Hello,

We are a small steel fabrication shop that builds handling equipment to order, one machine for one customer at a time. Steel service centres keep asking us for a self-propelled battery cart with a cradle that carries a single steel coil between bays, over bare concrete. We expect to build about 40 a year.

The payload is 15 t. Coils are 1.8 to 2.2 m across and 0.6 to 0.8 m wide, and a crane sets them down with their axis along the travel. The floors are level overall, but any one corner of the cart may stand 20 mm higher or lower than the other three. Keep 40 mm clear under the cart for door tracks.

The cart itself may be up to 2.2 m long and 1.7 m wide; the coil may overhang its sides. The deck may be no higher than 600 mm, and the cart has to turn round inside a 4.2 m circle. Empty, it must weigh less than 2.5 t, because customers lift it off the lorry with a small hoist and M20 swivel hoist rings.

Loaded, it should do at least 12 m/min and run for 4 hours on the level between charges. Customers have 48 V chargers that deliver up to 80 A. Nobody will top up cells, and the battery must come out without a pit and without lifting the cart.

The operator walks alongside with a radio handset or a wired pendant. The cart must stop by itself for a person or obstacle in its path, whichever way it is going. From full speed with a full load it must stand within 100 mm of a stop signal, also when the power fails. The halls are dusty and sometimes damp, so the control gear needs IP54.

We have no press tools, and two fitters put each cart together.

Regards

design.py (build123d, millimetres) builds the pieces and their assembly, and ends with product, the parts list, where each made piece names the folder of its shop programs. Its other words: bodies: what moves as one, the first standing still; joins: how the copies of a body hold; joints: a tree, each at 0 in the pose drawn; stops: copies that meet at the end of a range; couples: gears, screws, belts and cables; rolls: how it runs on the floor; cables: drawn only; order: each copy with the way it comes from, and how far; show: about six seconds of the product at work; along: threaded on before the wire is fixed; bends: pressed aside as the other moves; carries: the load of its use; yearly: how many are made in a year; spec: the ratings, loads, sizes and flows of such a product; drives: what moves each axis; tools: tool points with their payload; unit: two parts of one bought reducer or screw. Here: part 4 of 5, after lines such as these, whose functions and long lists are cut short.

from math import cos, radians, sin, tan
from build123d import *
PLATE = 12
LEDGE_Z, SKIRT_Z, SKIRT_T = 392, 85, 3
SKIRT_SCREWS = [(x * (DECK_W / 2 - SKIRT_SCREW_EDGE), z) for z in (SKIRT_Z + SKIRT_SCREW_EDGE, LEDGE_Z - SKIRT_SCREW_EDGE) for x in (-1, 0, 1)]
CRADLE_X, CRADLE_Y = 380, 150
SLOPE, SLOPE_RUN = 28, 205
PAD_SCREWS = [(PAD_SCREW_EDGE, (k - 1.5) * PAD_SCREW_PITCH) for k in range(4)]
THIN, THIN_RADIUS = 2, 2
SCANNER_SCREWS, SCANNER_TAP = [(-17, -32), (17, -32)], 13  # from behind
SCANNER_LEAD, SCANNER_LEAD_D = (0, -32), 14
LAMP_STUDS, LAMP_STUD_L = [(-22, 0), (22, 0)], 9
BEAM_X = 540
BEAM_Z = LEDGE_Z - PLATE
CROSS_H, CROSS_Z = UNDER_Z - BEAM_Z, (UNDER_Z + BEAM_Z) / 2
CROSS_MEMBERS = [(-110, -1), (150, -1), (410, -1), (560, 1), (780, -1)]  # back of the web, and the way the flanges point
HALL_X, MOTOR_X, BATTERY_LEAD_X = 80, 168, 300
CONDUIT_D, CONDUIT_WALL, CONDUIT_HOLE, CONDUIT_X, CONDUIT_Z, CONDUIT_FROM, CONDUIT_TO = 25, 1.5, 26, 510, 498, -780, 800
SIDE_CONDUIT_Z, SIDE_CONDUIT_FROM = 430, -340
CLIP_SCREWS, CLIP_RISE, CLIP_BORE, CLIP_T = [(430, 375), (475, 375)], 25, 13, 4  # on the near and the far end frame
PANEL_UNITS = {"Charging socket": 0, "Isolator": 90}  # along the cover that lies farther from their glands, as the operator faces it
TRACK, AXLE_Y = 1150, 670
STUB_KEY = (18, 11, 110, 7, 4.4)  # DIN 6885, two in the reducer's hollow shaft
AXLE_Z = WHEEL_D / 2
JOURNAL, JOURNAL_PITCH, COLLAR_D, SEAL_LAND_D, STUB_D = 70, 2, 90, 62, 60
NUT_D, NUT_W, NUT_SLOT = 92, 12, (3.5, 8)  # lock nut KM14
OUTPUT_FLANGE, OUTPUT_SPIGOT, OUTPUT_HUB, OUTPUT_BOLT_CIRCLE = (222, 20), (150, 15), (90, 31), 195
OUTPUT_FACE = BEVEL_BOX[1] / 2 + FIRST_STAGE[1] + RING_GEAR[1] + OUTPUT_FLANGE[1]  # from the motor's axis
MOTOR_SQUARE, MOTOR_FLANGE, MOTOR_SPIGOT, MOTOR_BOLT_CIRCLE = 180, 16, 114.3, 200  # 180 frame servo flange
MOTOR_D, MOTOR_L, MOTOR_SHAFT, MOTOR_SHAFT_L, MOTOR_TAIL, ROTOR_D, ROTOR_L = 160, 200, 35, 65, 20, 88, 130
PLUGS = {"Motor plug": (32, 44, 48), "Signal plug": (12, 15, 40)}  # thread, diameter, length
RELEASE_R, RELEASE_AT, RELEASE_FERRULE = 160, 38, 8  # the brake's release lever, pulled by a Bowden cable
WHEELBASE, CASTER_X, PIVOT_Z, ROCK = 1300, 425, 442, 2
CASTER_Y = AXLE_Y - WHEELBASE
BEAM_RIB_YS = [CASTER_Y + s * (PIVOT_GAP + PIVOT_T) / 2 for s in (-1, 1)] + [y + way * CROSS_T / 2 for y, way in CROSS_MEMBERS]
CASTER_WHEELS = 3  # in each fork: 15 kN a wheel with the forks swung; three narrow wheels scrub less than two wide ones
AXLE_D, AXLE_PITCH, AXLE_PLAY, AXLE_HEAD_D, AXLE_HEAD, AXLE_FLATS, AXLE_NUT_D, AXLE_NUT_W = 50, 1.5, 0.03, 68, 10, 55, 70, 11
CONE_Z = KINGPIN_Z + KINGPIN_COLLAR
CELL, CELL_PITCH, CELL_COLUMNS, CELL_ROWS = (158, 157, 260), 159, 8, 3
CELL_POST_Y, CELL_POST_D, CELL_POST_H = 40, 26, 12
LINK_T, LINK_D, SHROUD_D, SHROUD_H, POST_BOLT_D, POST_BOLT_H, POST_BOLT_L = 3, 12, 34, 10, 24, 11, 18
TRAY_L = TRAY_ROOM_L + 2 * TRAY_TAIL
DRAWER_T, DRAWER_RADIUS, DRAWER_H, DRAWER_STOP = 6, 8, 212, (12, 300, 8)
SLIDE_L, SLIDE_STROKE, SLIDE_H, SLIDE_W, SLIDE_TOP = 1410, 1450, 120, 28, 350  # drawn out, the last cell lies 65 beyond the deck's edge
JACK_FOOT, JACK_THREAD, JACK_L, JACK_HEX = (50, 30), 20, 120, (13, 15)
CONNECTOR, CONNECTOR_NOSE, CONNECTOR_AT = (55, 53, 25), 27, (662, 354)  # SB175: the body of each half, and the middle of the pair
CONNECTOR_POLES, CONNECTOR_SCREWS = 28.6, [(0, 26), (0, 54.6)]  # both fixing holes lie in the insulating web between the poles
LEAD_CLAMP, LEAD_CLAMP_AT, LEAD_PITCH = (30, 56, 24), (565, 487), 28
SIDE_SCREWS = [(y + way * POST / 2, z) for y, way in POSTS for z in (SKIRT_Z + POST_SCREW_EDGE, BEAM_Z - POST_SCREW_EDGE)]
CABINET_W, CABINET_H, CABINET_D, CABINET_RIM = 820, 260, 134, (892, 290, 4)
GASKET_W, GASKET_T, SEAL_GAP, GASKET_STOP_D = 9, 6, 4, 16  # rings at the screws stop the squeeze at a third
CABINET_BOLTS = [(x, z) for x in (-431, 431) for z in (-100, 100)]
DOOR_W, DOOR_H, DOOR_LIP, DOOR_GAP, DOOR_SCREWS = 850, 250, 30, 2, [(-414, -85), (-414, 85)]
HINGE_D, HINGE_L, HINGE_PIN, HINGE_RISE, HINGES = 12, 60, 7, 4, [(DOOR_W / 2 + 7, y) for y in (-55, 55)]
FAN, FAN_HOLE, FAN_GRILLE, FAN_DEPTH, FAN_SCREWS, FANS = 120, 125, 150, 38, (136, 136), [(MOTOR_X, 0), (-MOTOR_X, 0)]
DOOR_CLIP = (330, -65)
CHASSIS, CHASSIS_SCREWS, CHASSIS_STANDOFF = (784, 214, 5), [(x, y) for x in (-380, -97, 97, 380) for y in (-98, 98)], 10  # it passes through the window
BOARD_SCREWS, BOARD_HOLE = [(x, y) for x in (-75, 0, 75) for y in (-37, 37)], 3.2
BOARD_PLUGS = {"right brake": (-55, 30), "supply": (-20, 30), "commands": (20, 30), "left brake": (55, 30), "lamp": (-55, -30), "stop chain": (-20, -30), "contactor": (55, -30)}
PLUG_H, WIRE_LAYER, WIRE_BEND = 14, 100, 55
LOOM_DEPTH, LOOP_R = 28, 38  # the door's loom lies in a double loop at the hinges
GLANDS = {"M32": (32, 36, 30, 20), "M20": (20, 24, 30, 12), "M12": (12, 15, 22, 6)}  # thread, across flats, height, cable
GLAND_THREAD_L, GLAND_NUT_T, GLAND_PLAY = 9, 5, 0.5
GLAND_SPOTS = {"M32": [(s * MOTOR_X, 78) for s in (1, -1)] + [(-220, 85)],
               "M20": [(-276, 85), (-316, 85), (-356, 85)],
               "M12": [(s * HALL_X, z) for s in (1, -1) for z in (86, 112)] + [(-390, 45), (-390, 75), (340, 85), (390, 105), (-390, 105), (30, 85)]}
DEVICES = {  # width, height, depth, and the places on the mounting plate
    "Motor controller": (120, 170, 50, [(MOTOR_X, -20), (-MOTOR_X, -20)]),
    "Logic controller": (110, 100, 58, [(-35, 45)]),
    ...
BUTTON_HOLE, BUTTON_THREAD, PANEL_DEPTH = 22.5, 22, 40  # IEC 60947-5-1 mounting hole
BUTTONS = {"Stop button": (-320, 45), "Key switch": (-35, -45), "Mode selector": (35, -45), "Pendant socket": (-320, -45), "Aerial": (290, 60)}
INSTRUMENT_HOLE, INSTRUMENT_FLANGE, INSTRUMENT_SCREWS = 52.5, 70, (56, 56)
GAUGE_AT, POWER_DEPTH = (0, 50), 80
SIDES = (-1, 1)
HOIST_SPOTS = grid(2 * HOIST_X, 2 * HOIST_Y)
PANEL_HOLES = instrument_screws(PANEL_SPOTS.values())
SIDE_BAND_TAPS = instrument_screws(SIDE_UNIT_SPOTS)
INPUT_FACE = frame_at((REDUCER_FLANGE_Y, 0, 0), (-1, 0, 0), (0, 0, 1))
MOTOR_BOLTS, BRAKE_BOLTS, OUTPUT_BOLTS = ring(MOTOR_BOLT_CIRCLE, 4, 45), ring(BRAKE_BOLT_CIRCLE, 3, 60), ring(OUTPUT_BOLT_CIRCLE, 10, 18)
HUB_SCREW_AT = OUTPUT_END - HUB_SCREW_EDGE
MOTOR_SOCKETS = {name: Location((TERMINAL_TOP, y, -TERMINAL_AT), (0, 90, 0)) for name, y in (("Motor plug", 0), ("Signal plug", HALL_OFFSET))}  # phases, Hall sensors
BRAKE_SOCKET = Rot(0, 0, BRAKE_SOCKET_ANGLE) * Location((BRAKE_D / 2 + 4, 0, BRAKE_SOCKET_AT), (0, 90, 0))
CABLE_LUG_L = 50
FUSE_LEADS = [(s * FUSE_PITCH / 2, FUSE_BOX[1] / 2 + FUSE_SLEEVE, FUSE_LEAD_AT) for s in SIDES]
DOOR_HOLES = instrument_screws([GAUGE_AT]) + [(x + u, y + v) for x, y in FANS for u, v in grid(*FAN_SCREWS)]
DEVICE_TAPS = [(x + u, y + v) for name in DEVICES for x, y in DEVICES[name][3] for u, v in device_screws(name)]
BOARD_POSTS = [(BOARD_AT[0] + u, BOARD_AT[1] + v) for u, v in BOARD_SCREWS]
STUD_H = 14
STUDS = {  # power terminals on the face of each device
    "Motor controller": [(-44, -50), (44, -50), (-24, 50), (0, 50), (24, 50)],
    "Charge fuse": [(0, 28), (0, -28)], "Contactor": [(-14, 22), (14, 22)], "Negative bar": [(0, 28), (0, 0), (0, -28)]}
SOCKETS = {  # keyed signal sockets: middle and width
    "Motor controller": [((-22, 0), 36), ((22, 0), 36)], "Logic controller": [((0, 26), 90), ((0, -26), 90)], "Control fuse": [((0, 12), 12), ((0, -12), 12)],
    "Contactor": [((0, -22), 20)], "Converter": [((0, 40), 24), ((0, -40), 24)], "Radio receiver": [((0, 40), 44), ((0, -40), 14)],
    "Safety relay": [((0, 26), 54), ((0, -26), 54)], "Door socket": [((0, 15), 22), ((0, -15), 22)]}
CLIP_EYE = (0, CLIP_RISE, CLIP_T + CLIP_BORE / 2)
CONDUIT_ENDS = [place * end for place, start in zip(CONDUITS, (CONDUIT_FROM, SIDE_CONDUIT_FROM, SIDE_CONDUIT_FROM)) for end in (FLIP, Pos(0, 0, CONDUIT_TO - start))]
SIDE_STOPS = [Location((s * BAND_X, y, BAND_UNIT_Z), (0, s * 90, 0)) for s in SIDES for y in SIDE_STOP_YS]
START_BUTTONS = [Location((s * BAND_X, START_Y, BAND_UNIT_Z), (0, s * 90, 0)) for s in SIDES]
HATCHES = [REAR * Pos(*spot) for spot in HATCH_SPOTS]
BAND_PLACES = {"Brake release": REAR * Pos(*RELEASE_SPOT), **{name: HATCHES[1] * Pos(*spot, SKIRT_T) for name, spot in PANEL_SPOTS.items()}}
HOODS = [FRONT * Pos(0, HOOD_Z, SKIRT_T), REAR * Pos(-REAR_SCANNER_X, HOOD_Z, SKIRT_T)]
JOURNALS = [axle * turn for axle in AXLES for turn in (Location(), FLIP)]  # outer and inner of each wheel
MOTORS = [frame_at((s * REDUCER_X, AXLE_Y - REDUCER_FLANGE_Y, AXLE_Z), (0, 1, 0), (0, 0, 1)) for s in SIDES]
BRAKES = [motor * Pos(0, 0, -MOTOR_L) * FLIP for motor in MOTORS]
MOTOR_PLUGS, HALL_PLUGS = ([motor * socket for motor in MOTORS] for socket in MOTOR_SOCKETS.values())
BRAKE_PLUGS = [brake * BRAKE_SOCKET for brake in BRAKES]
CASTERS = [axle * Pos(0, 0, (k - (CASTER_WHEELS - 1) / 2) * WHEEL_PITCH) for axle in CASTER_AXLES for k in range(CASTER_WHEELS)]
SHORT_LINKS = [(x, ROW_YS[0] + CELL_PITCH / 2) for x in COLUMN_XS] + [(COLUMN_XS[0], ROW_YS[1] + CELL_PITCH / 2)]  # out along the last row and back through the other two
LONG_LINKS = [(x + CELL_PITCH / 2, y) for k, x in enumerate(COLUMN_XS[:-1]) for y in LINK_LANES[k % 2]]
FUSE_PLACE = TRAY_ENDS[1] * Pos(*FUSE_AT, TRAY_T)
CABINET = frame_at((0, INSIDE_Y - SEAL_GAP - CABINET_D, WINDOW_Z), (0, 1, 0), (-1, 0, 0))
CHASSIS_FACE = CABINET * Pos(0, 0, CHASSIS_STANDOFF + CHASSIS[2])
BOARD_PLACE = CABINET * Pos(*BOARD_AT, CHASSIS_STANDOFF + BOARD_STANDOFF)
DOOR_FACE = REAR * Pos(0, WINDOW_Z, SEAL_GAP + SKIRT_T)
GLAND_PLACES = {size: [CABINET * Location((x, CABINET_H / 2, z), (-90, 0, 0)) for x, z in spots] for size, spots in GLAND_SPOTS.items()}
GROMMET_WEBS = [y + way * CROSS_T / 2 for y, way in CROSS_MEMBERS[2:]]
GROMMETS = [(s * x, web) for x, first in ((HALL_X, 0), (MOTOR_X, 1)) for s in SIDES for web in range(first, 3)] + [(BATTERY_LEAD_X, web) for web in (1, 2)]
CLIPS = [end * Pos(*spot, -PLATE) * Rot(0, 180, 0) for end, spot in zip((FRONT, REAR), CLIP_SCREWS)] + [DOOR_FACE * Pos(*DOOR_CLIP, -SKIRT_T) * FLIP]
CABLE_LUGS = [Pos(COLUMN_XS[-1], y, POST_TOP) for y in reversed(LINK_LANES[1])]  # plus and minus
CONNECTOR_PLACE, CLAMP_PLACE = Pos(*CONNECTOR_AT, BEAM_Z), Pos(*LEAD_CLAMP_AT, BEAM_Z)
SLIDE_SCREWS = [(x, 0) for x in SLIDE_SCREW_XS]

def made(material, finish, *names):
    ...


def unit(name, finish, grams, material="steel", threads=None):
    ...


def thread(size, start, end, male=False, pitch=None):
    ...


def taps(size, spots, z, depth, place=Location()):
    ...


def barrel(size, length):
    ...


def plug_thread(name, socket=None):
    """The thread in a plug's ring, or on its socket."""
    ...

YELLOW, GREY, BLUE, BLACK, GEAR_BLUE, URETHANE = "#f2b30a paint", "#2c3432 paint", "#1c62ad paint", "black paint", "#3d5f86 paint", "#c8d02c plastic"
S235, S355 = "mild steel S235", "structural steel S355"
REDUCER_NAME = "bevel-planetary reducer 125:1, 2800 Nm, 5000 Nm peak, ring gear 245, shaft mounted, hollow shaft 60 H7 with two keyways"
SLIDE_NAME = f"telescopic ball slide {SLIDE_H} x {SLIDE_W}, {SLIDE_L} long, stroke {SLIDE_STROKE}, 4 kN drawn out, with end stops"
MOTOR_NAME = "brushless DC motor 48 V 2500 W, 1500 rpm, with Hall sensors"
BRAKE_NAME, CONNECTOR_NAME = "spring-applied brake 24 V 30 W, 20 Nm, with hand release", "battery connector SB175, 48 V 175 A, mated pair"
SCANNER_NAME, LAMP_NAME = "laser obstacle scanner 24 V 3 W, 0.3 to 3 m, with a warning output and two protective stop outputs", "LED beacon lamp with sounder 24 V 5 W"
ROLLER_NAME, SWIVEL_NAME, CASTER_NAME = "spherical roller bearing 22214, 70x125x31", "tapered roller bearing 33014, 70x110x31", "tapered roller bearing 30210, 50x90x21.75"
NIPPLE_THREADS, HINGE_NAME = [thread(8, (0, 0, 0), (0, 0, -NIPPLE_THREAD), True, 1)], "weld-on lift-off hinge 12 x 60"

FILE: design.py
JOURNAL_NUT = unit("lock nut KM14 M70x2", "blackened steel", 230, threads=[thread(JOURNAL, (0, 0, 0), (0, 0, NUT_W), pitch=JOURNAL_PITCH)])
TAB_WASHER, SHIM = unit("tab washer MB14, DIN 5406", "steel", 30), unit("shim ring DIN 988 50x62x1", "steel", 8)
BIG_SEAL = unit("lip seal 90x110x10", "black rubber", 45, "rubber NBR")

PIECES = {
    **made(S235, YELLOW, "Deck", "End frame", "Rear frame", "Beam web", "Side band", "Beam flange", "Beam rib", "Cross member", "Housing pad", "Pad rib", "Beam stop",
           "Conduit", "Side conduit", "Cradle end", "Cradle rib", "Cradle back", "Cradle front", "Cradle lid", "Side post", "Mouth plate", "Jack block"),
    **made(S355, YELLOW, "Pivot plate", "Hoist socket", "Torque lug"),
    **made("TPU", URETHANE, "Cradle pad"),  # cast polyurethane slab
    **made("steel DC01", GREY, "Front skirt", "Rear skirt", "Side skirt", "Door"),
    **made("steel DC01", BLUE, "Scanner hood", "Lamp bracket"),
    **made("steel DC01", "light grey paint", "Cabinet", "Cabinet end"),
    **made(S235, "light grey paint", "Cabinet rim"),
    **made("steel DC01", YELLOW, "Access cover", "Power panel"),
    **made("aluminium 5052-H32", "aluminium", "Mounting plate"),
    **made("FR4", "green plastic", "Relay board"),
    **made("cast steel", GREY, "Drive core", "Caster core"),
    **made("rubber", URETHANE, "Drive tread", "Caster tread"),
    **made("ductile iron", GREY, "Bearing housing", "Swivel housing"),
    **made("alloy steel 42CrMo4", "steel", "Drive shaft", "Pivot pin"),
    **made("alloy steel 42CrMo4", "blackened steel", "Caster axle", "Kingpin"),
    **made("steel C45", "blackened steel", "Wheel spacer", "Axle spacer"),
    **made(S235, "zinc steel", "Blind cover", "Seal cover", "Swivel cap", "Keeper plate", "Axle stop", "Pad sleeve"),
    **made(S355, GREY, "Rocker floor", "Rocker side", "Rocker top", "Rocker rib", "Pivot boss", "Fork plate", "Fork cheek", "Fork rib", "Torque arm"),
    **made("phosphor bronze", "bronze", "Pivot bush"),
    **made(S235, BLACK, "Battery rail", "Battery drawer", "Drawer stop", "Battery tray", "Tray end", "Lifting eye", "Tray handle"),

    # Screws in tapped holes, set screws too, go in with medium threadlocker; the bolts on the cell posts, the tray's bolts and the plugs in the deck stay dry.
    **{name: {"bought": size} for size, names in {
        "ISO7380 M3x8": ["Board screw"], "ISO7380 M4x12": ["Outlet screw"], "ISO7380 M4x16": ["Instrument screw", "Scanner screw", "Band screw", "Power unit screw"],
        "ISO10511 M4": ["Lamp nut", "Instrument nut", "Outlet nut", "Power unit nut"], "ISO7040 M5": ["Hood nut", "Bracket nut"], "ISO7040 M6": ["Loom nut"],
        "ISO4762 M5x8": ["Fuse screw"], "ISO4762 M5x10": ["Device screw"], "ISO4762 M6x16": ["Swivel cap screw"], "ISO4762 M6x35": ["Socket screw", "Clamp screw"],
        "ISO4762 M8x16": ["Drawer screw"], "ISO4762 M8x20": ["Slide screw"], "ISO4762 M8x60": ["Brake screw"], "ISO4762 M12x30": ["Motor bolt"], "ISO4762 M12x35": ["Pad screw"],
        "ISO4017 M8x16": ["Cabinet bolt"], "ISO4017 M8x20": ["Cover screw", "Axle stop screw"], "ISO4017 M10x25": ["Keeper screw"], "ISO4017 M12x35": ["Reducer bolt"],
        "ISO4017 M12x40": ["Tray bolt"], "ISO4017 M20x45": ["Swivel bolt"], "ISO4017 M20x50": ["Housing bolt"], "ISO4017 M20x60": ["Arm bolt"],
        "ISO4026 M8x10": ["Hub screw"], "ISO2338 12x30": ["Housing dowel"], "STANDOFF M3x12": ["Board standoff"], "STANDOFF M6x10": ["Plate standoff"]}.items() for name in names},
    **{name: {"bought": size, "finish": "stainless steel"} for size, names in {
        "ISO7380 M5x12": ["Hood screw", "Bracket screw"], "ISO7380 M6x10": ["Side skirt screw"], "ISO7380 M6x16": ["Loom screw", "Door screw"],
        "ISO7380 M6x12": ["End skirt screw", "Hatch screw", "Plate screw", "Clip screw"]}.items() for name in names},
    "Rail bolt": unit("hexagon flange bolt DIN 6921 M12x20", "zinc steel", 40, threads=[thread(12, (0, 0, 0), (0, 0, -20), True)]),
    "Hoist plug": {"bought": "ISO4026 M20x20", "finish": YELLOW},

    "Reducer case": unit(REDUCER_NAME, GEAR_BLUE, 38000, "cast iron", taps(12, MOTOR_BOLTS, 0, MOTOR_FLANGE, INPUT_FACE) + taps(12, OUTPUT_BOLTS, OUTPUT_FACE, -OUTPUT_FLANGE[1])),
    "Reducer output": unit(REDUCER_NAME, "steel", 17000, threads=[thread(8, (s * OUTPUT_HUB[0] / 2, 0, HUB_SCREW_AT), (s * (STUB_D / 2 + STUB_KEY[4]), 0, HUB_SCREW_AT)) for s in SIDES]),
    "Reducer input": unit(REDUCER_NAME, "steel", 1300),
    "Motor stator": unit(MOTOR_NAME, BLACK, 16000, "aluminium", taps(8, BRAKE_BOLTS, 0, -16, Location((0, 0, -MOTOR_L), (180, 0, 0))) + [plug_thread(*socket) for socket in MOTOR_SOCKETS.items()]),
    "Motor rotor": unit(MOTOR_NAME, "steel", 7000),
    "Brake magnet": unit(BRAKE_NAME, "zinc steel", 4200, threads=[plug_thread("Signal plug", BRAKE_SOCKET)]),
    "Brake disc": unit(BRAKE_NAME, "steel", 400),
    "Motor plug": unit("keyed power plug, 3 poles, 48 V 120 A, IP67", "black plastic", 140, "PA6-GF30 V0", [plug_thread("Motor plug")]),
    **{name: unit(f"keyed plug M12, {code}, 24 V 4 A, IP67", "black plastic", 12, "PA6", [plug_thread("Signal plug")]) for name, code in (("Hall plug", "A-coded"), ("Brake plug", "B-coded"))},
    "Arm bush": unit("bonded torque arm bush 20x50x40", "blackened steel", 270),
    "Wheel key": unit("parallel key DIN 6885 A 22x14x140", "steel", 330),
    "Stub key": unit("parallel key DIN 6885 A 18x11x110", "steel", 165),
    "Thrust ring": unit("hardened support ring DIN 988 70x90x3.5", "steel", 69), "Pivot shim": unit("shim ring DIN 988 70x90x2", "steel", 39),
    "Axle shim": SHIM, "Bearing shim": SHIM,
    "Wheel bearing outer": unit(ROLLER_NAME, "steel", 600), "Wheel bearing inner": unit(ROLLER_NAME, "steel", 950),
    "Swivel bearing cup": unit(SWIVEL_NAME, "steel", 330), "Swivel bearing cone": unit(SWIVEL_NAME, "steel", 750),
    "Caster bearing cup": unit(CASTER_NAME, "steel", 170), "Caster bearing cone": unit(CASTER_NAME, "steel", 370),
    "Shaft nut": JOURNAL_NUT, "Kingpin nut": JOURNAL_NUT, "Shaft washer": TAB_WASHER, "Kingpin washer": TAB_WASHER,
    "Axle nut": unit("lock nut KMK10 M50x1.5", "blackened steel", 140, threads=[thread(AXLE_D, (0, 0, 0), (0, 0, AXLE_NUT_W), pitch=AXLE_PITCH)]),
    "Housing seal": BIG_SEAL, "Swivel seal": BIG_SEAL,
    "Cover seal": unit("lip seal 62x85x10", "black rubber", 34, "rubber NBR"),
    "Caster seal": unit("lip seal 60x90x10", "black rubber", 45, "rubber NBR"),
    "Housing nipple": unit("grease nipple DIN 71412 C M8x1, 90 degrees", "zinc steel", 10, threads=NIPPLE_THREADS),
    "Pivot nipple": unit("grease nipple DIN 71412 A M8x1", "zinc steel", 5, threads=NIPPLE_THREADS),
    "Beam buffer": unit("rubber buffer 100 x 40, 70 Shore A, with stud M12", "black rubber", 520, "rubber NR", [thread(12, (0, 0, 0), (0, 0, -PLATE), True)]),
    "Slide fixed bar": unit(SLIDE_NAME, "zinc steel", 4000), "Slide beam": unit(SLIDE_NAME, "zinc steel", 12500), "Slide moving bar": unit(SLIDE_NAME, "zinc steel", 4000),
    "Service jack": unit("levelling foot 50, spindle M20x120 with hexagon, 15 kN", "zinc steel", 665, threads=[thread(JACK_THREAD, (0, 0, 0), (0, 0, JACK_L), True)]),
    "Hinge pin": unit(f"{HINGE_NAME}, half with the pin", YELLOW, 44), "Hinge socket": unit(f"{HINGE_NAME}, half with the socket", GREY, 30),
    "Gasket": unit("self-adhesive closed-cell EPDM sponge strip 9 x 6", "black rubber", 16, "foam"),
    "Gasket stop": unit("plain steel spacer ring 9x16x4", GREY, 4),
    "Outlet filter": unit("outlet filter 112 mm with mat and seal, IP54", "dark grey plastic", 70, "ABS V0"),
    "Lead clamp": unit("twin cable clamp 2 x 12", "black plastic", 30, "PP"),
    "Conduit bush": unit("conduit end bush 25", "black plastic", 3, "PA6"),
    "Cable clip": unit("screw-on cable saddle with tie", "black plastic", 4, "PA6"),
    "Grommet": unit("cable grommet 32x40x8", "black rubber", 9, "rubber EPDM"),
    "Web grommet": unit("cable grommet 32x40x12", "black rubber", 11, "rubber EPDM"),

    "Cell": unit("sealed gel lead-acid traction cell 2 V 240 Ah, maintenance-free", "light grey plastic", 18000, "PP", taps(10, [(0, s * CELL_POST_Y) for s in SIDES], CELL[2] + CELL_POST_H, -20)),
    "Short link": unit("insulated flexible cell connector 35 mm2, 79 long", "black rubber", 70, "copper"),
    "Long link": unit("insulated flexible cell connector 35 mm2, 159 long", "black rubber", 100, "copper"),
    "Cable lug": unit("insulated end terminal 35 mm2, eye M10", "black rubber", 40, "copper"),
    "Post bolt": unit("insulated pole bolt M10x18", "black plastic", 20, threads=[thread(10, (0, 0, 0), (0, 0, -POST_BOLT_L), True)]),
    "Battery socket": unit(CONNECTOR_NAME, "blue plastic", 150, "PC V0"), "Battery plug": unit(CONNECTOR_NAME, "blue plastic", 150, "PC V0"),
    "Scanner body": unit(SCANNER_NAME, "#9fdbe3 plastic", 150, "PC", taps(4, SCANNER_SCREWS, 0, SCANNER_TAP)),
    "Scanner window": unit(SCANNER_NAME, "black plastic", 40, "PC"),
    "Lamp base": unit(LAMP_NAME, "black plastic", 70, "ABS", [thread(4, (x, y, 0), (x, y, -LAMP_STUD_L), True) for x, y in LAMP_STUDS]),
    "Lamp lens": unit(LAMP_NAME, "#e3141c plastic", 60, "PC"),
    "Motor controller": unit("brushless motor controller 48 V 120 A", "black paint", 1600, "aluminium"),
    "Logic controller": unit("programmable logic controller 24 V 5 W, with CAN", "dark grey plastic", 400, "ABS V0"),
    "Safety relay": unit("configurable two-channel safety relay 24 V 4 W, with a latching and a self-resetting circuit, force-guided contacts 6 A", "yellow plastic", 300, "ABS V0"),
    "Main fuse": unit("fuse 200 A 80 V in its covered holder", "black plastic", 220, "PA6-GF30 V0"),
    "Charge fuse": unit("fuse 100 A 80 V in its holder", "black plastic", 150, "PA6-GF30 V0"),
    "Control fuse": unit("fuse 6 A 80 V in its holder", "black plastic", 40, "PA6-GF30 V0"),
    "Contactor": unit("contactor 48 V 200 A with mirror contact, coil 24 V 12 W", "black plastic", 650, "PA6-GF30 V0"),
    "Negative bar": unit("busbar terminal block 250 A", "black plastic", 160, "PA6-GF30 V0"),
    "Converter": unit("DC-DC converter 48 V to 24 V, 6 A", "aluminium", 380, "aluminium"),
    "Radio receiver": unit("radio remote receiver 24 V 3 W, with stop and start relays", "orange plastic", 350, "ABS V0"),
    "Door socket": unit("keyed plug and socket, 24 poles, 48 V 10 A", "grey plastic", 70, "PC V0"),
    "Filter fan": unit("filter fan 120 mm, 24 V 4 W, 60 m3/h, with mat and seal, IP54", "dark grey plastic", 330, "ABS V0"),
    "Stop button": unit("latching emergency stop button 22 mm, two contacts, 24 V 6 A", "red plastic", 60, "PA6", barrel(BUTTON_THREAD, 14)),
    "Side stop": unit("latching emergency stop button in a flush housing, two contacts, 24 V 6 A", "red plastic", 160, "PA6"),
    "Mode selector": unit("selector switch 22 mm, two positions, 24 V 6 A", "black plastic", 55, "PA6", barrel(BUTTON_THREAD, 14)),
    "Brake release": unit("latching handle for two Bowden cables, with switch 24 V", "black paint", 520, "zinc"),
    "Key switch": unit("key switch 22 mm, 48 V 6 A", "chrome", 70, "zinc", barrel(BUTTON_THREAD, 14)),
    "Start button": unit("push button in a flush housing, 24 V", "green plastic", 120, "PA6"),
    "Pendant socket": unit("panel socket 22 mm, 12 poles, 24 V", "chrome", 45, "zinc", barrel(BUTTON_THREAD, 14)),
    "Aerial": unit("dome aerial 433 MHz, stud M22", "black plastic", 50, "ABS", barrel(BUTTON_THREAD, 14)),
    "Panel nut": unit("panel nut M22x1.5", "black plastic", 3, "PA6", [thread(BUTTON_THREAD, (0, 0, 0), (0, 0, 6), pitch=1.5)]),
    "Battery gauge": unit("battery gauge 48 V, 52 mm", "black plastic", 90, "ABS"),
    "Isolator": unit("battery isolator switch 48 V 250 A, drive - off - charge, with terminal boots", "red plastic", 380, "PA6-GF30 V0"),
    "Charging socket": unit("charging socket 48 V 100 A, with sprung lid", "grey plastic", 240, "PA6-GF30 V0"),
    **{f"Gland {size}": unit(f"cable gland {size}x1.5", "black plastic", d, "PA6", barrel(d, GLAND_THREAD_L)) for size, (d, *_) in GLANDS.items()},
    **{f"Gland nut {size}": unit(f"gland lock nut {size}x1.5", "black plastic", d / 8, "PA6", [thread(d, (0, 0, 0), (0, 0, GLAND_NUT_T), pitch=1.5)]) for size, (d, *_) in GLANDS.items()},
}


# ---------------------------------------------------------------- bodies, joints and joins

def some(name, count, group=0):
    """The names of count copies: those of the first group of that size, or of a later one."""
    return [f"{name}-{group * count + k + 1}" for k in range(count)]


def one(name, group=0):
    return f"{name}-{group + 1}"


def set_of(group, counts):
    return [copy for name, count in counts.items() for copy in some(name, count, group)]


def each_to(copies, other, how):
    return [[copy, other, how] for copy in copies]


HANDS = ("left", "right")
CASTER_NAMES = [f"{hand} caster wheel {k + 1}" for hand in HANDS for k in range(CASTER_WHEELS)]
BODIES = {"frame": ["Deck-1"], "levelling beam": set_of(0, {
    "Rocker floor": 1, "Rocker side": 2, "Rocker top": 1, "Beam buffer": 2, "Rocker rib": 2, "Pivot boss": 1, "Pivot nipple": 1, "Pivot bush": 2, "Swivel housing": 2, "Swivel bolt": 8,
    "Swivel bearing cup": 4, "Swivel seal": 2, "Swivel cap": 2, "Swivel cap screw": 8})}
JOINTS = [{"name": "levelling", "type": "hinge", "on": "frame", "moves": "levelling beam", "at": [0, CASTER_Y, PIVOT_Z], "axis": [0, 1, 0], "range": [-ROCK, ROCK], "holds_by": "load"}]  # the floor under the two casters moves and holds it
END_FRAMES, JOINS = ["End frame-1", "Rear frame-1"], []

for k, (hand, s) in enumerate(zip(HANDS, SIDES)):
    BODIES[f"{hand} wheel"] = set_of(k, {
        "Drive core": 1, "Drive tread": 1, "Drive shaft": 1, "Wheel key": 1, "Wheel spacer": 1, "Wheel bearing inner": 2, "Shaft washer": 2, "Shaft nut": 2,
        "Stub key": 2, "Hub screw": 2, "Reducer output": 1})
    BODIES[f"{hand} rotor"] = set_of(k, {"Motor rotor": 1, "Reducer input": 1, "Brake disc": 1})
    BODIES[f"{hand} fork"] = set_of(k, {
        "Kingpin": 1, "Kingpin washer": 2, "Kingpin nut": 2, "Swivel bearing cone": 2, "Fork plate": 1, "Fork cheek": 2, "Fork rib": 1, "Axle stop": 1, "Axle stop screw": 2,
        "Caster axle": 1, "Axle nut": 1, "Axle spacer": 3 * CASTER_WHEELS, "Axle shim": 2, "Bearing shim": CASTER_WHEELS, "Caster bearing cone": 2 * CASTER_WHEELS})
    JOINTS += [
        {"name": f"{hand} drive", "type": "hinge", "on": "frame", "moves": f"{hand} wheel", "at": [s * TRACK / 2, AXLE_Y, AXLE_Z], "axis": [1, 0, 0]},
        {"name": f"{hand} motor", "type": "hinge", "on": "frame", "moves": f"{hand} rotor", "at": list(MOTORS[k].position), "axis": [0, 1, 0]},
        {"name": f"{hand} swivel", "type": "hinge", "on": "levelling beam", "moves": f"{hand} fork", "at": [s * CASTER_X, CASTER_Y, CONE_Z], "axis": [0, 0, 1]}]
    web, band, flange, lid = one("Beam web", k), one("Side band", k), one("Beam flange", k), one("Cradle lid", k)
    outer_pad, inner_pad = some("Housing pad", 2, k)
    cradle_walls = set_of(k, {"Cradle back": 1, "Cradle front": 1})
    JOINS += [  # all welds are MAG fillet or groove welds
        *each_to([web, band, *cradle_walls, *some("Cradle end", 2, k), *some("Cradle rib", 2, k), one("Beam stop", k), END_FRAMES[k], one("Pivot plate", k), *some("Hoist socket", 2, k)], "Deck-1", "weld"),
        *each_to([*some("Beam rib", len(BEAM_RIB_YS), k), *some("Cross member", len(CROSS_MEMBERS)), *some("Pivot plate", 2)], web, "weld"),
        *each_to([web, band, outer_pad, *some("Side post", 4, k), *END_FRAMES], flange, "weld"),
        *each_to(END_FRAMES, band, "weld"),
        *[[pad, member, "weld"] for pad in (inner_pad, one("Pad rib", k)) for member in ("Cross member-4", "Cross member-5")],
        *each_to([*cradle_walls, *some("Cradle end", 2, k)], lid, "weld"),
        *[[wall, end, "weld"] for wall in cradle_walls for end in some("Cradle end", 2, k)],
        *each_to(["Cross member-3", "Deck-1"], one("Torque lug", k), "weld"),
        [one("Mouth plate", k), one("Side post", k + 5), "weld"],
        *each_to(["Cross member-1", "Cross member-5"], one("Side conduit", k), "weld"),
        *each_to(some("Conduit bush", 2, k + 1), one("Side conduit", k), "press"),
        *each_to(some("Web grommet", 2, k), web, "snap"),
        [one("Hinge pin", k), "Rear frame-1", "weld"], [one("Hinge socket", k), "Door-1", "weld"],
        *each_to(["Rocker floor-1", "Rocker top-1", "Pivot boss-1", *some("Rocker rib", 2)], one("Rocker side", k), "weld"),
        *each_to(["Rocker floor-1", "Rocker top-1"], one("Rocker rib", k), "weld"),
        *each_to([one("Fork rib", k), *some("Fork cheek", 2, k)], one("Fork plate", k), "weld"),
        *each_to(some("Fork cheek", 2, k), one("Fork rib", k), "weld"),
        [one("Pad rib", k), inner_pad, "weld"],
        *each_to(set_of(k, {"Tray end": 1, "Lifting eye": 2}), "Battery tray-1", "weld"),
        [one("Drawer stop", k), "Battery drawer-1", "weld"],
        *each_to(["Cabinet-1", "Cabinet rim-1"], one("Cabinet end", k), "weld"),
        [one("Arm bush", k), one("Torque arm", k), "press"],
        [one("Pivot bush", k), "Pivot boss-1", "press"],
        [one("Drive tread", k), one("Drive core", k), "overmould"],
        *each_to([one("Drive core", k), *some("Wheel bearing inner", 2, k)], one("Drive shaft", k), "press"),
        *each_to([*some("Swivel bearing cone", 2, k), one("Fork plate", k)], one("Kingpin", k), "press"),
        *each_to([*some("Swivel bearing cup", 2, k), one("Swivel seal", k)], one("Swivel housing", k), "press"),
        [one("Cover seal", k), one("Seal cover", k), "press"]]

for k, name in enumerate(CASTER_NAMES):
    BODIES[name] = set_of(k, {"Caster core": 1, "Caster tread": 1, "Caster bearing cup": 2, "Caster seal": 2})
    JOINTS.append({"name": name, "type": "hinge", "on": f"{HANDS[k // CASTER_WHEELS]} fork", "moves": name, "at": list(CASTERS[k].position), "axis": [1, 0, 0]})
    JOINS += [[one("Caster tread", k), one("Caster core", k), "overmould"], *each_to(set_of(k, {"Caster bearing cup": 2, "Caster seal": 2}), one("Caster core", k), "press")]

CELL_COUNT = CELL_COLUMNS * CELL_ROWS
CABINET_STOPS, DOOR_STOPS = some("Gasket stop", len(CABINET_BOLTS)), [one("Gasket stop", len(CABINET_BOLTS) + k) for k in range(len(DOOR_SCREWS))]
JOINS += [
    *[join for k in range(len(JOURNALS)) for join in each_to(set_of(k, {"Housing seal": 1, "Housing dowel": 2}), one("Bearing housing", k), "press")],
    *each_to(some("Cross member", len(CROSS_MEMBERS)), "Deck-1", "weld"),
    *each_to(["Pivot plate-1", "Cross member-5"], "Conduit-1", "weld"),
    *each_to(some("Conduit bush", 2), "Conduit-1", "press"),
    *[[one("Grommet", k), one("Cross member", web + 2), "snap"] for k, (_, web) in enumerate(GROMMETS)],
    ["Jack block-1", "Side post-6", "weld"], ["Tray handle-1", "Battery tray-1", "weld"], ["Battery tray-1", "Battery drawer-1", "rests"],
    *each_to(["Cabinet-1", *CABINET_STOPS], "Cabinet rim-1", "weld"), *each_to(DOOR_STOPS, "Door-1", "weld"),
    ["Gasket-1", "Cabinet rim-1", "glue"], ["Gasket-2", "Door-1", "glue"],
    *each_to(some("Cell", CELL_COUNT), "Battery tray-1", "rests"),
    *each_to(some("Plate standoff", len(CHASSIS_SCREWS)), "Cabinet-1", "press"),  # the standoffs clinch themselves into the sheet
    *each_to(some("Board standoff", len(BOARD_POSTS)), "Mounting plate-1", "press")]


# ---------------------------------------------------------------- order of assembly

ABOVE, BELOW, AHEAD, BEHIND = (0, 0, 1), (0, 0, -1), (0, -1, 0), (0, 1, 0)


def put(copies, way=None, travel=None):
    return {"put": [copies] if isinstance(copies, str) else copies, **({"from": list(way), "travel": travel} if way else {})}


def steer(copies, *moves):
    return {"put": copies, "path": [list(move) for move in moves]}


def group(name, *steps):
    return {"group": name, "steps": list(steps)}


def frame_steps():
    """The frame is welded upside down on its deck, then turned over for the cradle. It is painted before the plugs go in."""
    return [
        put("Deck-1"), put(some("Hoist socket", len(HOIST_SPOTS)), BELOW, 50),
        put(some("Beam web", 2), BELOW, 50), put(some("Beam rib", 2 * len(BEAM_RIB_YS)), BELOW, 180), put(some("Side band", 2), BELOW, 180),
        put(some("Beam flange", 2), BELOW, 50), put(some("Cross member", len(CROSS_MEMBERS) - 1), BELOW, 200),
        put(some("Pad rib", 2), BEHIND, 400), put("Cross member-5", BEHIND, 300),
        put(some("Beam stop", 2), BELOW, 200), put(some("Pivot plate", 2), BELOW, 200), put("Conduit-1", BEHIND, 1800), put(some("Side conduit", 2), BEHIND, 1400),
        put("End frame-1", AHEAD, 80), put("Rear frame-1", BEHIND, 80), put(some("Hinge pin", len(HINGES)), BEHIND, 30), put(some("Housing pad", 4) + some("Torque lug", 2), BELOW, 300),
        put(some("Side post", 8), BELOW, 320), put(some("Mouth plate", 2), BELOW, 220), put("Jack block-1", BELOW, 100),
        put(some("Cradle rib", 4), ABOVE, 50), put(some("Cradle back", 2) + some("Cradle front", 2), ABOVE, 230),
        put(some("Cradle lid", 2), ABOVE, 150), put(some("Cradle end", 4), ABOVE, 230),
        put(some("Hoist plug", len(HOIST_SPOTS)), ABOVE, 40), put(some("Grommet", len(GROMMETS)), BEHIND, 20),
        *[put(some("Conduit bush", len(CONDUIT_ENDS))[k::2], way, 20) for k, way in enumerate((BEHIND, AHEAD))],
        *[put(some("Web grommet", 2, k), (-s, 0, 0), 20) for k, s in enumerate(SIDES)],
        *[put(one(name, k), way, 25) for k, way in enumerate((BEHIND, AHEAD)) for name in ("Cable clip", "Clip screw")]]


def cabinet_steps():
    devices = [copy for name in DEVICES for copy in some(name, len(DEVICES[name][3]))]
    nuts = {one(f"Gland nut {size}", k): place.position.X for size, places in GLAND_PLACES.items() for k, place in enumerate(places)}
    return [
        group("chassis", put("Mounting plate-1"), put(some("Board standoff", len(BOARD_SCREWS)), AHEAD, 20), put(devices, BEHIND, 30), put(some("Device screw", len(DEVICE_TAPS)), BEHIND, 80),
              put("Relay board-1", BEHIND, 80), put(some("Board screw", len(BOARD_SCREWS)), BEHIND, 80)),
        group("cabinet", put("Cabinet-1"), put(some("Cabinet end", 2), BEHIND, 150), put("Cabinet rim-1", BEHIND, 20), put(CABINET_STOPS, BEHIND, 20),
              put(some("Plate standoff", len(CHASSIS_SCREWS)), AHEAD, 20), put("Gasket-1", BEHIND, 20),
              *[put(some(name, count, k), (-s * way, 0, 0), 30) for k, s in enumerate(SIDES) for name, count, way in (("Outlet filter", 1, 1), ("Outlet screw", 4, 1), ("Outlet nut", 4, -1))],
              put([copy for size in GLANDS for copy in some(f"Gland {size}", len(GLAND_SPOTS[size]))], ABOVE, 20),
              *[steer([nut for nut, x in nuts.items() if s * x > 0], (0, 0, -40), (-s * 10, 0, 0), (0, 150, 0)) for s in SIDES]),
        steer(["@cabinet"], (0, -4, 0), (0, 0, -380)), put(some("Cabinet bolt", 4), AHEAD, 30), put("@chassis", BEHIND, 180), put(some("Plate screw", len(CHASSIS_SCREWS)), BEHIND, 180)]


def band_steps():
    """The leads are connected and the glands tightened through the two hatches, before these are shut."""
    screws = len(SIDE_BAND_TAPS)
    return [
        *[step for k, s in enumerate(SIDES) for step in (put(set_of(k, {"Side stop": 2, "Start button": 1}), (s, 0, 0), 110), put(some("Band screw", screws, k), (s, 0, 0), 110))],
        put("Brake release-1", BEHIND, 100), put([one("Band screw", 2 * screws + k) for k in range(4)], BEHIND, 30),
        group("power panel", put("Power panel-1"), put([one(name) for name in PANEL_UNITS], BEHIND, 100),
              put(some("Power unit screw", len(PANEL_HOLES)), BEHIND, 30), put(some("Power unit nut", len(PANEL_HOLES)), AHEAD, 100)),
        put("@power panel", BEHIND, 150), put("Access cover-1", BEHIND, 80), put(some("Hatch screw", 4 * len(HATCHES)), BEHIND, 30)]


def drive_steps(k):
    """Wheel set and gear motor go in, and come out, as one unit."""
    hand, out, inward = HANDS[k], (SIDES[k], 0, 0), (-SIDES[k], 0, 0)
    ends, keyways = list(zip((2 * k, 2 * k + 1), (out, inward))), list(zip((2 * k, 2 * k + 1), (ABOVE, BELOW)))
    return [
        group(f"{hand} wheel", put(one("Drive core", k)), {"put": [one("Drive tread", k)], "in_place": "poured"}),
        *[group(f"housing {n + 1}", put(one("Bearing housing", n)), put(one("Housing seal", n), way, 70), put(some("Housing dowel", 2, n), ABOVE, 30), put(one("Housing nipple", n), BELOW, 20)) for n, way in ends],
        group(f"{hand} seal cover", put(one("Seal cover", k)), put(one("Cover seal", k), out, 40)),
        group(f"{hand} torque arm", put(one("Torque arm", k)), put(one("Arm bush", k), (-1, 0, 0), 50)),
        group(f"{hand} gear motor", put(set_of(k, {"Reducer case": 1, "Reducer output": 1, "Reducer input": 1})), put(f"@{hand} torque arm", out, 70), put(some("Reducer bolt", len(OUTPUT_BOLTS), k), out, 70),
              put(set_of(k, {"Motor stator": 1, "Motor rotor": 1}), AHEAD, 90), put(some("Motor bolt", 4, k), AHEAD, 50),
              put(set_of(k, {"Brake magnet": 1, "Brake disc": 1}), AHEAD, 50), put(some("Brake screw", 3, k), AHEAD, 80)),
        group(f"{hand} drive unit", put(one("Drive shaft", k)), put(one("Wheel key", k), ABOVE, 30), put(f"@{hand} wheel", out, 270), put(one("Wheel spacer", k), out, 90),
              *[step for n, way in ends for step in (put(f"@housing {n + 1}", way, 210), put([one("Wheel bearing outer", n), one("Wheel bearing inner", n)], way, 190),
                                                      put(one("Shaft washer", n), way, 170), put(one("Shaft nut", n), way, 170))],
              put(one("Blind cover", k), out, 30), put(f"@{hand} seal cover", inward, 160), *[put(some("Cover screw", 4, n), way, 40) for n, way in ends],
              *[put(one("Stub key", n), way, 30) for n, way in keyways], put(f"@{hand} gear motor", inward, 140), *[put(one("Hub screw", n), way, 20) for n, way in keyways]),
        put(f"@{hand} drive unit", BELOW, 360), put(some("Housing bolt", 4, k), BELOW, 80), put(one("Arm bolt", k), out, 70),
        *[steer([one(name, k)], (0, 0, lift), (-places[k].position.X, 0, 0), (0, 0, -420)) for name, places, lift in (("Motor plug", MOTOR_PLUGS, 20), ("Hall plug", HALL_PLUGS, 55))],
        steer([one("Brake plug", k)], BRAKE_PLUGS[k].z_axis.direction * 20, (-55, 0, 0), (0, 0, -350))]


def caster_wheel_steps(n):
    steps = [put(one("Caster core", n)), {"put": [one("Caster tread", n)], "in_place": "poured"}, put(some("Axle spacer", 3, n)[1], (1, 0, 0), 70), put(one("Bearing shim", n), (1, 0, 0), 70)]
    for end, s in enumerate(SIDES):
        steps += [put([one("Caster bearing cup", 2 * n + end), one("Caster bearing cone", 2 * n + end)], (s, 0, 0), 50),
                  put(one("Caster seal", 2 * n + end), (s, 0, 0), 30), put(some("Axle spacer", 3, n)[2 * end], (s, 0, 0), 30)]
    return group(CASTER_NAMES[n], *steps)


def fork_steps(k):
    wheels = range(k * CASTER_WHEELS, (k + 1) * CASTER_WHEELS)
    return [
        *map(caster_wheel_steps, wheels),
        group(f"{HANDS[k]} swivel housing", put(one("Swivel housing", k)), put([one("Swivel bearing cup", 2 * k), one("Swivel bearing cone", 2 * k)], BELOW, 60), put(one("Swivel seal", k), BELOW, 20)),
        group(f"{HANDS[k]} fork", put(one("Fork plate", k)), put(some("Fork cheek", 2, k), BELOW, 30), put(one("Fork rib", k), AHEAD, 60),
              put(one("Kingpin", k), ABOVE, 60), put(one("Kingpin washer", 2 * k + 1), BELOW, 200), put(one("Kingpin nut", 2 * k + 1), BELOW, 200),
              *[put(f"@{CASTER_NAMES[n]}", BELOW, 200) for n in wheels], put(some("Axle shim", 2, k), BELOW, 200), put(one("Caster axle", k), (1, 0, 0), 380),
              put(one("Axle stop", k), (1, 0, 0), 30), put(some("Axle stop screw", 2, k), (1, 0, 0), 30), put(one("Axle nut", k), (-1, 0, 0), 30))]


def swivel_steps(k):
    return [put(f"@{HANDS[k]} swivel housing", BELOW, 150), put(some("Swivel bolt", 4, k), BELOW, 70), put(f"@{HANDS[k]} fork", BELOW, 180),
            put([one("Swivel bearing cup", 2 * k + 1), one("Swivel bearing cone", 2 * k + 1)], ABOVE, 130), put(one("Kingpin washer", 2 * k), ABOVE, 100), put(one("Kingpin nut", 2 * k), ABOVE, 100),
            put(one("Swivel cap", k), ABOVE, 80), put(some("Swivel cap screw", 4, k), ABOVE, 80)]


def beam_steps():
    return [
        *fork_steps(0), *fork_steps(1),
        group("levelling beam", put("Rocker floor-1"), put(some("Rocker side", 2), ABOVE, 30), put("Pivot boss-1", AHEAD, 220), put(some("Rocker rib", 2), ABOVE, 160), put("Rocker top-1", ABOVE, 30),
              put("Pivot bush-1", BEHIND, 90), put("Pivot bush-2", AHEAD, 90), put(some("Beam buffer", 2), ABOVE, 30), put("Pivot nipple-1", BELOW, 50), *swivel_steps(0), *swivel_steps(1)),
        put("@levelling beam", BELOW, 500), put(some("Thrust ring", 2), BELOW, 480), put(some("Pivot shim", 2), BELOW, 480),
        steer(["Pivot pin-1"], (0, 274, 0), (0, 0, -200), (0, 200, 0), (0, 0, -280)),
        steer(["Keeper plate-1"], (0, 0, 12), (0, 60, 0), (0, 0, -500)), steer(some("Keeper screw", 2), (0, 40, 0), (0, 0, -500))]


def drawer_steps():
    """The rails' bolts are tightened last, with the drawer as the gauge."""
    sides, screws = list(enumerate(SIDES)), len(SLIDE_SCREWS)
    return [
        *[step for k, s in sides for step in (
            group(f"rail {k + 1}", put(one("Battery rail", k)), put(set_of(k, {"Slide fixed bar": 1, "Slide beam": 1, "Slide moving bar": 1}), (0, -s, 0), 30), put(some("Slide screw", screws, k), (0, -s, 0), 50)),
            steer([f"@rail {k + 1}"], (0, -s * 120, 0), (0, 0, -380)),
            *[steer(some("Rail bolt", 2, 2 * k + end), (0, 0, -40), (s * way * 50, 0, 0), (0, 0, -360)) for end, way in sides])],
        put("Service jack-1", BELOW, 200), group("drawer", put("Battery drawer-1"), put(some("Drawer stop", 2), ABOVE, 30)), put("@drawer", BELOW, 300),
        *[put(some("Drawer screw", screws, k), (0, s, 0), 40) for k, s in sides]]


def battery_steps():
    right = (1, 0, 0)
    return [
        group("battery", put("Battery tray-1"), put(some("Tray end", 2), ABOVE, 290), put(some("Lifting eye", 4), ABOVE, 80), put("Tray handle-1", right, 50), put(some("Cell", CELL_COUNT), ABOVE, 290),
              put(some("Short link", len(SHORT_LINKS)) + some("Long link", len(LONG_LINKS)) + some("Cable lug", 2), ABOVE, 30), put(some("Post bolt", 2 * CELL_COUNT), ABOVE, 40),
              put("Main fuse-1", right, 80), put(some("Fuse screw", 2), right, 80)),
        steer(["@battery"], (0, 0, DRAWER_STOP[2] + 1), (SLIDE_STROKE, 0, 0)), *[steer([one("Tray bolt", k)], (0, 60 * s, 0), (0, 0, -200)) for k, s in enumerate(SIDES)],
        put(["Battery socket-1", "Battery plug-1"], BELOW, 320), put(some("Socket screw", 2), BELOW, 60), put("Lead clamp-1", BELOW, 100), put("Clamp screw-1", BELOW, 60)]


def skirt_steps(k):
    name, way, inside = (("Front skirt", AHEAD, BEHIND), ("Rear skirt", BEHIND, AHEAD))[k]
    lamp = [put("Lamp bracket-1", way, 110), put(some("Bracket screw", 2), way, 20), put(some("Bracket nut", 2), inside, 20),
            put(["Lamp base-1", "Lamp lens-1"], ABOVE, 180), put(some("Lamp nut", 2), BELOW, 160)]
    return [
        group(name, put(one(name)), put(one("Scanner hood", k), way, 20), put(some("Hood screw", 2, k), way, 50), put(some("Hood nut", 2, k), inside, 20),
              put(set_of(k, {"Scanner body": 1, "Scanner window": 1}), way, 50), put(some("Scanner screw", 2, k), inside, 20), *(lamp if k == 0 else [])),
        put(f"@{name}", way, 150), put(some("End skirt screw", len(SKIRT_SCREWS), k), way, 30)]


ORDER = [
    *frame_steps(), *cabinet_steps(), *beam_steps(), *drawer_steps(), *drive_steps(0), *drive_steps(1), *band_steps(), *battery_steps(),
    group("door", put("Door-1"), put(some("Hinge socket", len(HINGES)), BEHIND, 30), put(DOOR_STOPS, AHEAD, 20), put("Gasket-2", AHEAD, 20),
          put([one(name) for name in (*BUTTONS, "Battery gauge")] + some("Filter fan", len(FANS)), BEHIND, 60), put(some("Panel nut", len(BUTTONS)), AHEAD, 50),
          put(some("Instrument screw", len(DOOR_HOLES)) + ["Loom screw-1"], BEHIND, 30), put("Cable clip-3", AHEAD, 30), put(some("Instrument nut", len(DOOR_HOLES)) + ["Loom nut-1"], AHEAD, 50)),
    steer(["@door"], (0, 0, HINGE_L / 3 + 2), (0, 80, 0)), put(some("Door screw", len(DOOR_SCREWS)), BEHIND, 30),
    *[step for k, s in enumerate(SIDES) for step in (put(one("Side skirt", k), (s, 0, 0), 30), put(some("Side skirt screw", len(SIDE_SCREWS), k), (s, 0, 0), 30))],
    *skirt_steps(0), *skirt_steps(1), put(some("Cradle pad", 2), ABOVE, 100),
    *[put(some(name, len(PAD_SCREWS), k), (-s * sin(radians(SLOPE)), 0, cos(radians(SLOPE))), 70) for k, s in enumerate(SIDES) for name in ("Pad sleeve", "Pad screw")]]


# ---------------------------------------------------------------- cables

def cable(size, colour, *points):
    return {"d": size, "finish": f"{colour} rubber", "through": [["frame", list(spot), list(Vector(way).normalized())] for spot, way in points]}


def in_cabinet(x, y, z):
    return (CABINET * Pos(x, y, z)).position


def terminal(name, number, copy=0):
    """The tip of a stud or, counting on, the mouth of a socket."""
    x, y = (STUDS.get(name, []) + [spot for spot, _ in SOCKETS.get(name, [])])[number]
    return (CHASSIS_FACE * Pos(*DEVICES[name][3][copy]) * Pos(x, y, DEVICES[name][2] + STUD_H)).position


def board_plug(name):
    return (BOARD_PLACE * Pos(*BOARD_PLUGS[name], PLUG_H)).position


def in_layer(spot):
    return Vector(spot.X, in_cabinet(0, 0, WIRE_LAYER).Y, spot.Z)


def lead(size, colour, start, between, end):
    return cable(size, colour, (start, between[0][0] + in_layer(start) - start * 2), *between, (end, end * 2 - between[-1][0] - in_layer(end)))


def wire(size, colour, start, end):
    """A lead inside the cabinet, which lies in the free layer between the devices and the door's fittings."""
    first, last = in_layer(start), in_layer(end)
    run = last - first
    reach = run.normalized() * WIRE_BEND
    return lead(size, colour, start, [(spot, run) for spot in ([first + reach, last - reach] if run.length > 3 * WIRE_BEND else [first + run / 2])], end)


def on_door(spot, way, depth=LOOM_DEPTH):
    """A point behind the door, with its direction in the door's plane."""
    return ((DOOR_FACE * Pos(*spot, -depth)).position, (-way[0], 0, way[1]))


def at_button(name, way, leaving=1):
    """Where a lead that runs along way leaves a button's barrel or (-1) reaches it."""
    return on_door([at + leaving * step * (BUTTON_THREAD / 2 - 1) for at, step in zip(BUTTONS[name], way)], way)


def door_cables():
    up, down, left, right = (0, 1), (0, -1), (-1, 0), (1, 0)
    eye, layer, row = (DOOR_CLIP[0], DOOR_CLIP[1] - CLIP_RISE), CABINET_D + PLATE + 2 * SEAL_GAP + SKIRT_T - WIRE_LAYER, BUTTONS["Mode selector"][1]
    socket, start, lane = terminal("Door socket", 0), eye[1] + 4 * LOOP_R, MOTOR_X - FAN / 2
    loop = [on_door((eye[0] - 20, start), left, layer), on_door((eye[0] - 20 - LOOP_R, start - LOOP_R), down, layer), on_door((eye[0], start - 2 * LOOP_R), right, layer),
            on_door((eye[0] + 10 + LOOP_R, start - 3 * LOOP_R), down, LOOM_DEPTH), on_door(eye, left, SKIRT_T + CLIP_EYE[2])]
    radio, aerial = terminal("Radio receiver", 1), (DOOR_FACE * Pos(*BUTTONS["Aerial"], -PANEL_DEPTH)).position
    return [
        cable(10, "grey", (socket, (1, 1, 0)), *loop, on_door((lane, eye[1]), left), at_button("Mode selector", up, -1)),
        cable(3, "black", (radio, BEHIND), on_door((MOTOR_X + 40, -FAN / 2), left, layer), on_door((lane + 10, 0), up, layer), on_door((MOTOR_X + 40, FAN / 2), right, layer), (aerial, (-1, 1, 0))),
        cable(8, "grey", at_button("Mode selector", left), at_button("Key switch", left, -1)),
        cable(5, "grey", at_button("Mode selector", up), on_door((GAUGE_AT[0], GAUGE_AT[1] - INSTRUMENT_HOLE / 2), up)),
        cable(5, "blue", at_button("Mode selector", right), on_door((lane, row), right)),
        cable(5, "blue", at_button("Key switch", left), on_door((-lane, row), left)),
        cable(8, "grey", at_button("Key switch", down), on_door((-lane, eye[1]), left), on_door((-lane - FAN - 30, eye[1]), left), at_button("Pendant socket", up, -1)),
        cable(6, "yellow", at_button("Pendant socket", up), at_button("Stop button", up, -1))]


def through_gland(size, number):
    spot = GLAND_PLACES[size][number].position
    return [(spot + Vector(0, 0, -20), ABOVE), (spot + Vector(0, 0, GLANDS[size][2]), ABOVE)]


def through_webs(x, z, count):
    return [((x, y, z), AHEAD) for y in GROMMET_WEBS[::-1][:count]]


def pole(k, way):
    """Where plus (0) or minus (1) leaves the battery connector, at its socket (1) or its plug (-1)."""
    return (CONNECTOR_PLACE * Pos(SIDES[k] * CONNECTOR_POLES / 2, way * (CONNECTOR_NOSE / 2 + CONNECTOR[1]), -CONNECTOR[2] / 2)).position


def at_band(name, x=0, y=0, depth=PANEL_DEPTH):
    return (BAND_PLACES[name] * Pos(x, y, -depth)).position


def along_band(start, end, y, z):
    """A lane over the cabinet, toward -X. Its length lets the power panel be drawn well out of its hatch."""
    return [((x, y, z), (-1, 0, 0)) for x in (start, end)]


def to_isolator(start, y, z, terminal_at):
    end = at_band("Isolator", *terminal_at, POWER_DEPTH)
    return [*along_band(start, end.X + 80, y, z), (end, (-0.4, 1, -0.4))]


def into_plug(place, name):
    return ((place * Pos(0, 0, PLUGS[name][2])).position, -place.z_axis.direction)


def to_connector(k):
    """Plus (0) or minus (1), from the rear through the grommets and the clamp."""
    lane, right = LEAD_CLAMP_AT[1] + SIDES[k] * LEAD_PITCH / 2, (1, 0, 0)
    return [*through_webs(BATTERY_LEAD_X + SIDES[k] * 7, CROSS_Z, 2), ((400, lane, 430), (1, 0, -0.6)),
            *[((LEAD_CLAMP_AT[0] + s * LEAD_CLAMP[0] / 2, lane, BEAM_Z - LEAD_CLAMP[2] / 2), right) for s in SIDES], (pole(k, 1), AHEAD)]


def battery_cables():
    plus, minus = ((lug * Pos(CABLE_LUG_L, 0, LINK_T)).position for lug in CABLE_LUGS)
    fuse_in, fuse_out = ((FUSE_PLACE * Pos(*spot)).position for spot in FUSE_LEADS)
    over, outside, bend, right = pole(0, -1).Z, TRAY_L / 2 - 6, 42, (1, 0, 0)
    return [
        cable(12, "red", (plus, right), ((fuse_in.X - 38, plus.Y, over - 6), right), (fuse_in, BELOW)),
        cable(12, "red", (fuse_out, ABOVE), ((fuse_out.X, fuse_out.Y + bend, over), BEHIND), (pole(0, -1), BEHIND)),
        cable(12, "black", (minus, right), ((outside - bend, minus.Y, over), right), ((outside, minus.Y + bend, over), BEHIND), ((outside, fuse_out.Y + bend, over), BEHIND), (pole(1, -1), BEHIND)),
        cable(12, "red", *[(spot, -Vector(way)) for spot, way in reversed(to_isolator(235, 822, 496, (0, -12)))], *to_connector(0)),
        cable(12, "black", (terminal("Negative bar", 0), (0, 1, 1)), *through_gland("M20", 2), *to_connector(1)),
        cable(12, "red", (terminal("Contactor", 0), ABOVE), *through_gland("M20", 1), *to_isolator(240, 842, 512, (-13, 8))),
        cable(12, "red", (terminal("Charge fuse", 0), (0, 1, 1)), *through_gland("M20", 0), *to_isolator(200, 860, 528, (13, 8))),
        cable(20, "black", (terminal("Charge fuse", 1), (0, 1, 1)), *through_gland("M32", 2), *along_band(120, -100, 905, 518),
              (at_band("Charging socket", -INSTRUMENT_HOLE / 2, 0, POWER_DEPTH - 25), (-1, 0, 0)))]  # 2 x 16 mm2 with insulation for 90 degrees C, rated 100 A; its second core goes on to the negative bar


def side_cables(k):
    s, outward, inward = SIDES[k], (SIDES[k], 0, 0), (-SIDES[k], 0, 0)
    front, rear = ((stop * Pos(0, 0, -PANEL_DEPTH)).position for stop in SIDE_STOPS[2 * k:2 * k + 2])
    front_web, rear_web, apart = Vector(s * BEAM_X, front.Y, front.Z), Vector(s * BEAM_X, rear.Y, rear.Z), Vector(0, 5, 0)
    start, brake = (START_BUTTONS[k] * Pos(0, 0, -PANEL_DEPTH)).position, into_plug(BRAKE_PLUGS[k], "Signal plug")
    return [
        cable(20, "orange", (terminal("Motor controller", 3, k) + Vector(0, 4, 0), ABOVE), *through_gland("M32", k), *through_webs(s * MOTOR_X, CROSS_Z + 5, 2), into_plug(MOTOR_PLUGS[k], "Motor plug")),
        cable(6, "grey", (terminal("Motor controller", 6 - k, k), (-s, 1, 1)), (in_cabinet(-s * 104, 50, 92), (-s, 0, 2)), *through_gland("M12", 2 * k), *through_webs(s * HALL_X, CROSS_Z - 5, 2), into_plug(HALL_PLUGS[k], "Signal plug")),
        cable(6, "black", (board_plug(f"{HANDS[k]} brake"), BEHIND), *through_gland("M12", 2 * k + 1), *through_webs(s * HALL_X, CROSS_Z + 5, 3),
              (brake[0] + Vector(0, 60, 65), (0, -1, -0.6)), brake),
        cable(5, "black", (at_band("Brake release", -s * 12), AHEAD), *through_webs(s * (HALL_X - 8), CROSS_Z, 3), ((BRAKES[k] * Pos(RELEASE_R, 0, -RELEASE_FERRULE)).position, AHEAD)),  # Bowden cable
        cable(6, "yellow", (terminal("Safety relay", 0), (0, 1, 1)), across_cabinet(-s * 250, 84), across_cabinet(-s * 355, 84), *through_gland("M12", 7 + k), (rear_web + apart, outward), (rear + apart, outward)),
        cable(6, "yellow", (rear - apart, inward), (rear_web - apart, inward), *through_conduit(s * CONDUIT_X, SIDE_CONDUIT_Z, SIDE_CONDUIT_FROM), (front_web, outward), (front, outward)),
        cable(5, "yellow", (front + 2 * apart, inward), ((front + start) / 2 - Vector(s * 35, 0, 0), BEHIND), (start, outward))]


def through_clip(k, shift=0):
    return ((CLIPS[k] * Pos(*CLIP_EYE)).position + Vector(0, 0, shift), (-1, 0, 0))


def through_conduit(x, z=CONDUIT_Z, end=CONDUIT_FROM):
    return [((x, y, z), AHEAD) for y in (CONDUIT_TO + 10, CONDUIT_TO - 40, CRADLE_Y, end + 40, end - 10)]


def to_scanner(k):
    spot, way = (HOODS[k] * Pos(*SCANNER_LEAD, THIN)).position, Vector((AHEAD, BEHIND)[k])
    return [(spot - way * 30, way), (spot, way)]


def across_cabinet(x, y):
    return (in_cabinet(x, y, WIRE_LAYER), (-x, 0, 0))
